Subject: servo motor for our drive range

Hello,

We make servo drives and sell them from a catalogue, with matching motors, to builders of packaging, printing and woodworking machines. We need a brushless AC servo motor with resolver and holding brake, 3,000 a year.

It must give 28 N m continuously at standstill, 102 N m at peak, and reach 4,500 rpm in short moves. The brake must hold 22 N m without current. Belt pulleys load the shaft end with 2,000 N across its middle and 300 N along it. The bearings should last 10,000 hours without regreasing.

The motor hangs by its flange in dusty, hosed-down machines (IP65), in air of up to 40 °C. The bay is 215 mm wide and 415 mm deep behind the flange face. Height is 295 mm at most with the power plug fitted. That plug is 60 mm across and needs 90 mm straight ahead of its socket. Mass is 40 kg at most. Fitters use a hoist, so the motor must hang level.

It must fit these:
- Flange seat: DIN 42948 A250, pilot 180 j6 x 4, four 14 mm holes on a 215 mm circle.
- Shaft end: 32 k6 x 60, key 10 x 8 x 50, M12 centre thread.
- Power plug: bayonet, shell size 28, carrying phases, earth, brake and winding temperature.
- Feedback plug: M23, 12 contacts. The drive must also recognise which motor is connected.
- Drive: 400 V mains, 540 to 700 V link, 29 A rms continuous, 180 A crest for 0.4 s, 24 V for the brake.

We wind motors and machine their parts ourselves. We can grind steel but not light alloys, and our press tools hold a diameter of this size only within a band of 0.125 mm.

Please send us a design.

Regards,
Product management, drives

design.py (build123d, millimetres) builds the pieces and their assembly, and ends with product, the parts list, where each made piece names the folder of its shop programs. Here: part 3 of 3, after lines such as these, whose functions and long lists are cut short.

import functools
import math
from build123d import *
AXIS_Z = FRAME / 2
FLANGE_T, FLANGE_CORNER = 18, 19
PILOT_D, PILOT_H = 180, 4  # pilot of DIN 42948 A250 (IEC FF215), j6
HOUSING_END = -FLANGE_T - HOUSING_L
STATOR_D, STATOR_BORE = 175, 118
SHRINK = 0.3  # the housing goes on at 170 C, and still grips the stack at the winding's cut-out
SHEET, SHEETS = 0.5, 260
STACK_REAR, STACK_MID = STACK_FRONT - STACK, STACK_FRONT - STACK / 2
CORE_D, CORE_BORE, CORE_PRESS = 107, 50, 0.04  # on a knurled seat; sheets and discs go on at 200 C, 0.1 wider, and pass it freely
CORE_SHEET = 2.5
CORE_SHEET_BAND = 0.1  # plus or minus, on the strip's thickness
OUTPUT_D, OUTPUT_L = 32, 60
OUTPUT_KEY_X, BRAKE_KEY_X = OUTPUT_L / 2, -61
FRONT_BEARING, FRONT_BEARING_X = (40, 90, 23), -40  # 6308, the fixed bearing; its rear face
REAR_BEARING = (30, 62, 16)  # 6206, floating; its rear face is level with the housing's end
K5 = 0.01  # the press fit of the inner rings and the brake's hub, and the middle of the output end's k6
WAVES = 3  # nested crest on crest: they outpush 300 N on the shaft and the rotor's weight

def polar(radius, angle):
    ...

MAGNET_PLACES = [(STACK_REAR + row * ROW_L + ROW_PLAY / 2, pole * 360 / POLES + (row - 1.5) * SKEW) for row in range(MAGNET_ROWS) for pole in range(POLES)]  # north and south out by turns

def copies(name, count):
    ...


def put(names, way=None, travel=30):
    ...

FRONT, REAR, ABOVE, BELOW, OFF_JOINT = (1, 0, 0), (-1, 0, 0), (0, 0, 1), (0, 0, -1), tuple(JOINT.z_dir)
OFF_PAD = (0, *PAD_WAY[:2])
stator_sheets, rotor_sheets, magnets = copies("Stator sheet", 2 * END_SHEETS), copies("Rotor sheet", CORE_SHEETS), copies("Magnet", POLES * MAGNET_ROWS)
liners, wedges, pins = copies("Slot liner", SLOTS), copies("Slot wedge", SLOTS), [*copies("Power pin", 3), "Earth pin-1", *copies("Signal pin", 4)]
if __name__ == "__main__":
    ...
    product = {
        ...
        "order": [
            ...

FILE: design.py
            {"group": "rotor", "steps": [
                put("Shaft-1"), put("Balance disc-1", FRONT, 295),
                {"group": "core", "steps": [put(rotor_sheets[0]), *[put(name, FRONT, 5) for name in rotor_sheets[1:]]]},  # on the two rods of a mandrel
                put("@core", FRONT, 290), put("Balance disc-2", FRONT, 160),
                *[put(name, (0, *polar(1, angle)), 20) for name, (_, angle) in zip(magnets, MAGNET_PLACES)],
                {"put": ["Rotor band-1"], "in_place": "wound"},
                put("Brake key-1", ABOVE, 45),
                put(["Brake body-1", "Brake hub-1", "Brake socket-1"], FRONT, 145), put("Brake shim-1", FRONT, 105),
                put(["Front bearing inner ring-1", "Front bearing outer ring-1"], FRONT, 105), put("Brake shim-2", FRONT, 80), put("Front circlip-1", FRONT, 80),
                put(["Rear bearing inner ring-1", "Rear bearing outer ring-1"], REAR, 70), put("Rear circlip-1", REAR, 55),
                put("@flange", FRONT, 105),
                put(copies("Sealing ring", 4), FRONT), put(copies("Brake screw", 4), FRONT, 60),
                put("Brake plug-1", ABOVE, 15)]},  # in the open: its two leads are 400 too long, and lie loose in the duct
            put("@rotor", FRONT, 330),  # between centres, which keep the magnets off the stator; the brake's leads are drawn back from the open rear end as it goes, and cut to length
            put(copies("Shield screw", 12)[4:], FRONT, 40),
            put("Shaft seal-1", FRONT, 75),
            {"group": "rear", "steps": [put("Rear shield-1"), put("Rear O-ring-1", FRONT), put("Bearing shim-1", FRONT), *[put(name, FRONT) for name in copies("Wave washer", WAVES)], put("Bearing O-ring-1", FRONT)]},
            put("@rear", REAR, 70),
            put(copies("Screw sleeve", 4), REAR), put(copies("Shield screw", 4), REAR, 40),
            put("Resolver spacer-1", REAR, 70), put(["Resolver stator-1", "Resolver rotor-1"], REAR, 65), put("Resolver nut-1", REAR, 40),
            put(copies("Resolver cleat", 3), REAR, 50), put(copies("Cleat screw", 3), REAR, 60), put(copies("Pillar", 3), REAR, 60),
            put("Socket O-ring-1", OFF_PAD), put(["Socket flange-1", "Socket shell-1", "Socket insert-1"], OFF_PAD), put(copies("Socket screw", 4), OFF_PAD, 35),
            {"group": "board", "steps": [put("Memory board-1"), put(["Socket header-1", "Resolver header-1"], REAR, 10)]},
            put("@board", REAR), put(copies("Board screw", 3), REAR), put(["Socket plug-1", "Resolver plug-1"], REAR, 20),
            {"group": "cover", "steps": [put("Rear cover-1"), put("Cover O-ring-1", FRONT, 15)]},
            put("@cover", REAR), put(copies("Cover screw", 4), REAR),
            put("Earth lug-1", ABOVE), put("Earth washer-1", ABOVE), put("Earth screw-1", ABOVE), put("Elbow gasket-1", ABOVE),
            {"group": "barrel", "steps": [put("Power barrel-1"), put("Barrel O-ring-1", REAR, 10)]},
            {"group": "elbow", "steps": [put("Elbow body-1"), put("@barrel", FRONT), put("Insert O-ring-1", FRONT, 25)]},
            put("@elbow", ABOVE), put(copies("Elbow screw", 4), ABOVE, 80),
            put(["Power insert-1", *pins], FRONT, 45), put("Insert ring-1", FRONT, 25),  # the leads are drawn out through the barrel, crimped and clicked in; their slack goes back into the hood
            put("Cap gasket-1", OFF_JOINT), put("Elbow cap-1", OFF_JOINT), put(copies("Cap screw", 2), OFF_JOINT, 45),
            put("Rating plate-1", (0, 1, 0)), put("Output key-1", ABOVE),
        ],
        "show": [{"move": {"shaft": 90}, "seconds": 0.8}, {"move": {"shaft": 180}, "seconds": 0.8}, {"move": {"shaft": -180}, "seconds": 1.4}, {"move": {"shaft": 1800}, "seconds": 3, "steady": True}],
        "spec": {
            "grams": 34000, "size": [436, 192, 263], "volts": 400, "ip": 65,
            "mates": [["Front shield-1", "PCD 215"], ["Shaft-1", "M12"], ["Socket shell-1", "M23x1"]],
            "loads": [{"joint": "shaft", "newton_metres": 102}, {"on": "Shaft-1", "newtons": 2000, "way": [0, 0, -1], "at": [OUTPUT_KEY_X, 0, AXIS_Z]}],
        },
        "tolerances": {
            "Stator sheet": {"features": [{"at": [(STATOR_D + SHRINK) / 2, 0, SHEET / 2], "size": [-0.05, 0.075]}]},  # the shrink fit; the pack's sheets too
            "Housing": {"features": [{"at": [STATOR_D / 2, 0, STACK_MID + FLANGE_T], "size": "JS7"}]},
            "Rotor sheet": {"features": [{"at": [CORE_BORE / 2, 0, CORE_SHEET / 2], "size": [-0.04, 0.04]}, {"at": [CORE_D / 2 - 3, 0, CORE_SHEET], "place": CORE_SHEET_BAND}]},
            "Front shield": {"features": [{"at": [PILOT_D / 2, 0, PILOT_H / 2], "size": [-0.011, 0.014]}]},  # 180 j6
            "Shaft": {"features": [{"at": [(OUTPUT_D + K5) / 2, 0, OUTPUT_KEY_X], "size": [-0.008, 0.008]},  # 32 k6
                                   {"at": [(FRONT_BEARING[0] + K5) / 2, 0, FRONT_BEARING_X + FRONT_BEARING[2] / 2], "size": [-0.008, 0.003]},  # 40 k5
                                   {"at": [(REAR_BEARING[0] + K5) / 2, 0, HOUSING_END + REAR_BEARING[2] / 2], "size": [-0.008, 0.001]}]},  # 30 k5
        },
        "stands": False,  # at work it hangs by its flange
        "mounted": ["Front shield-1"],
    }
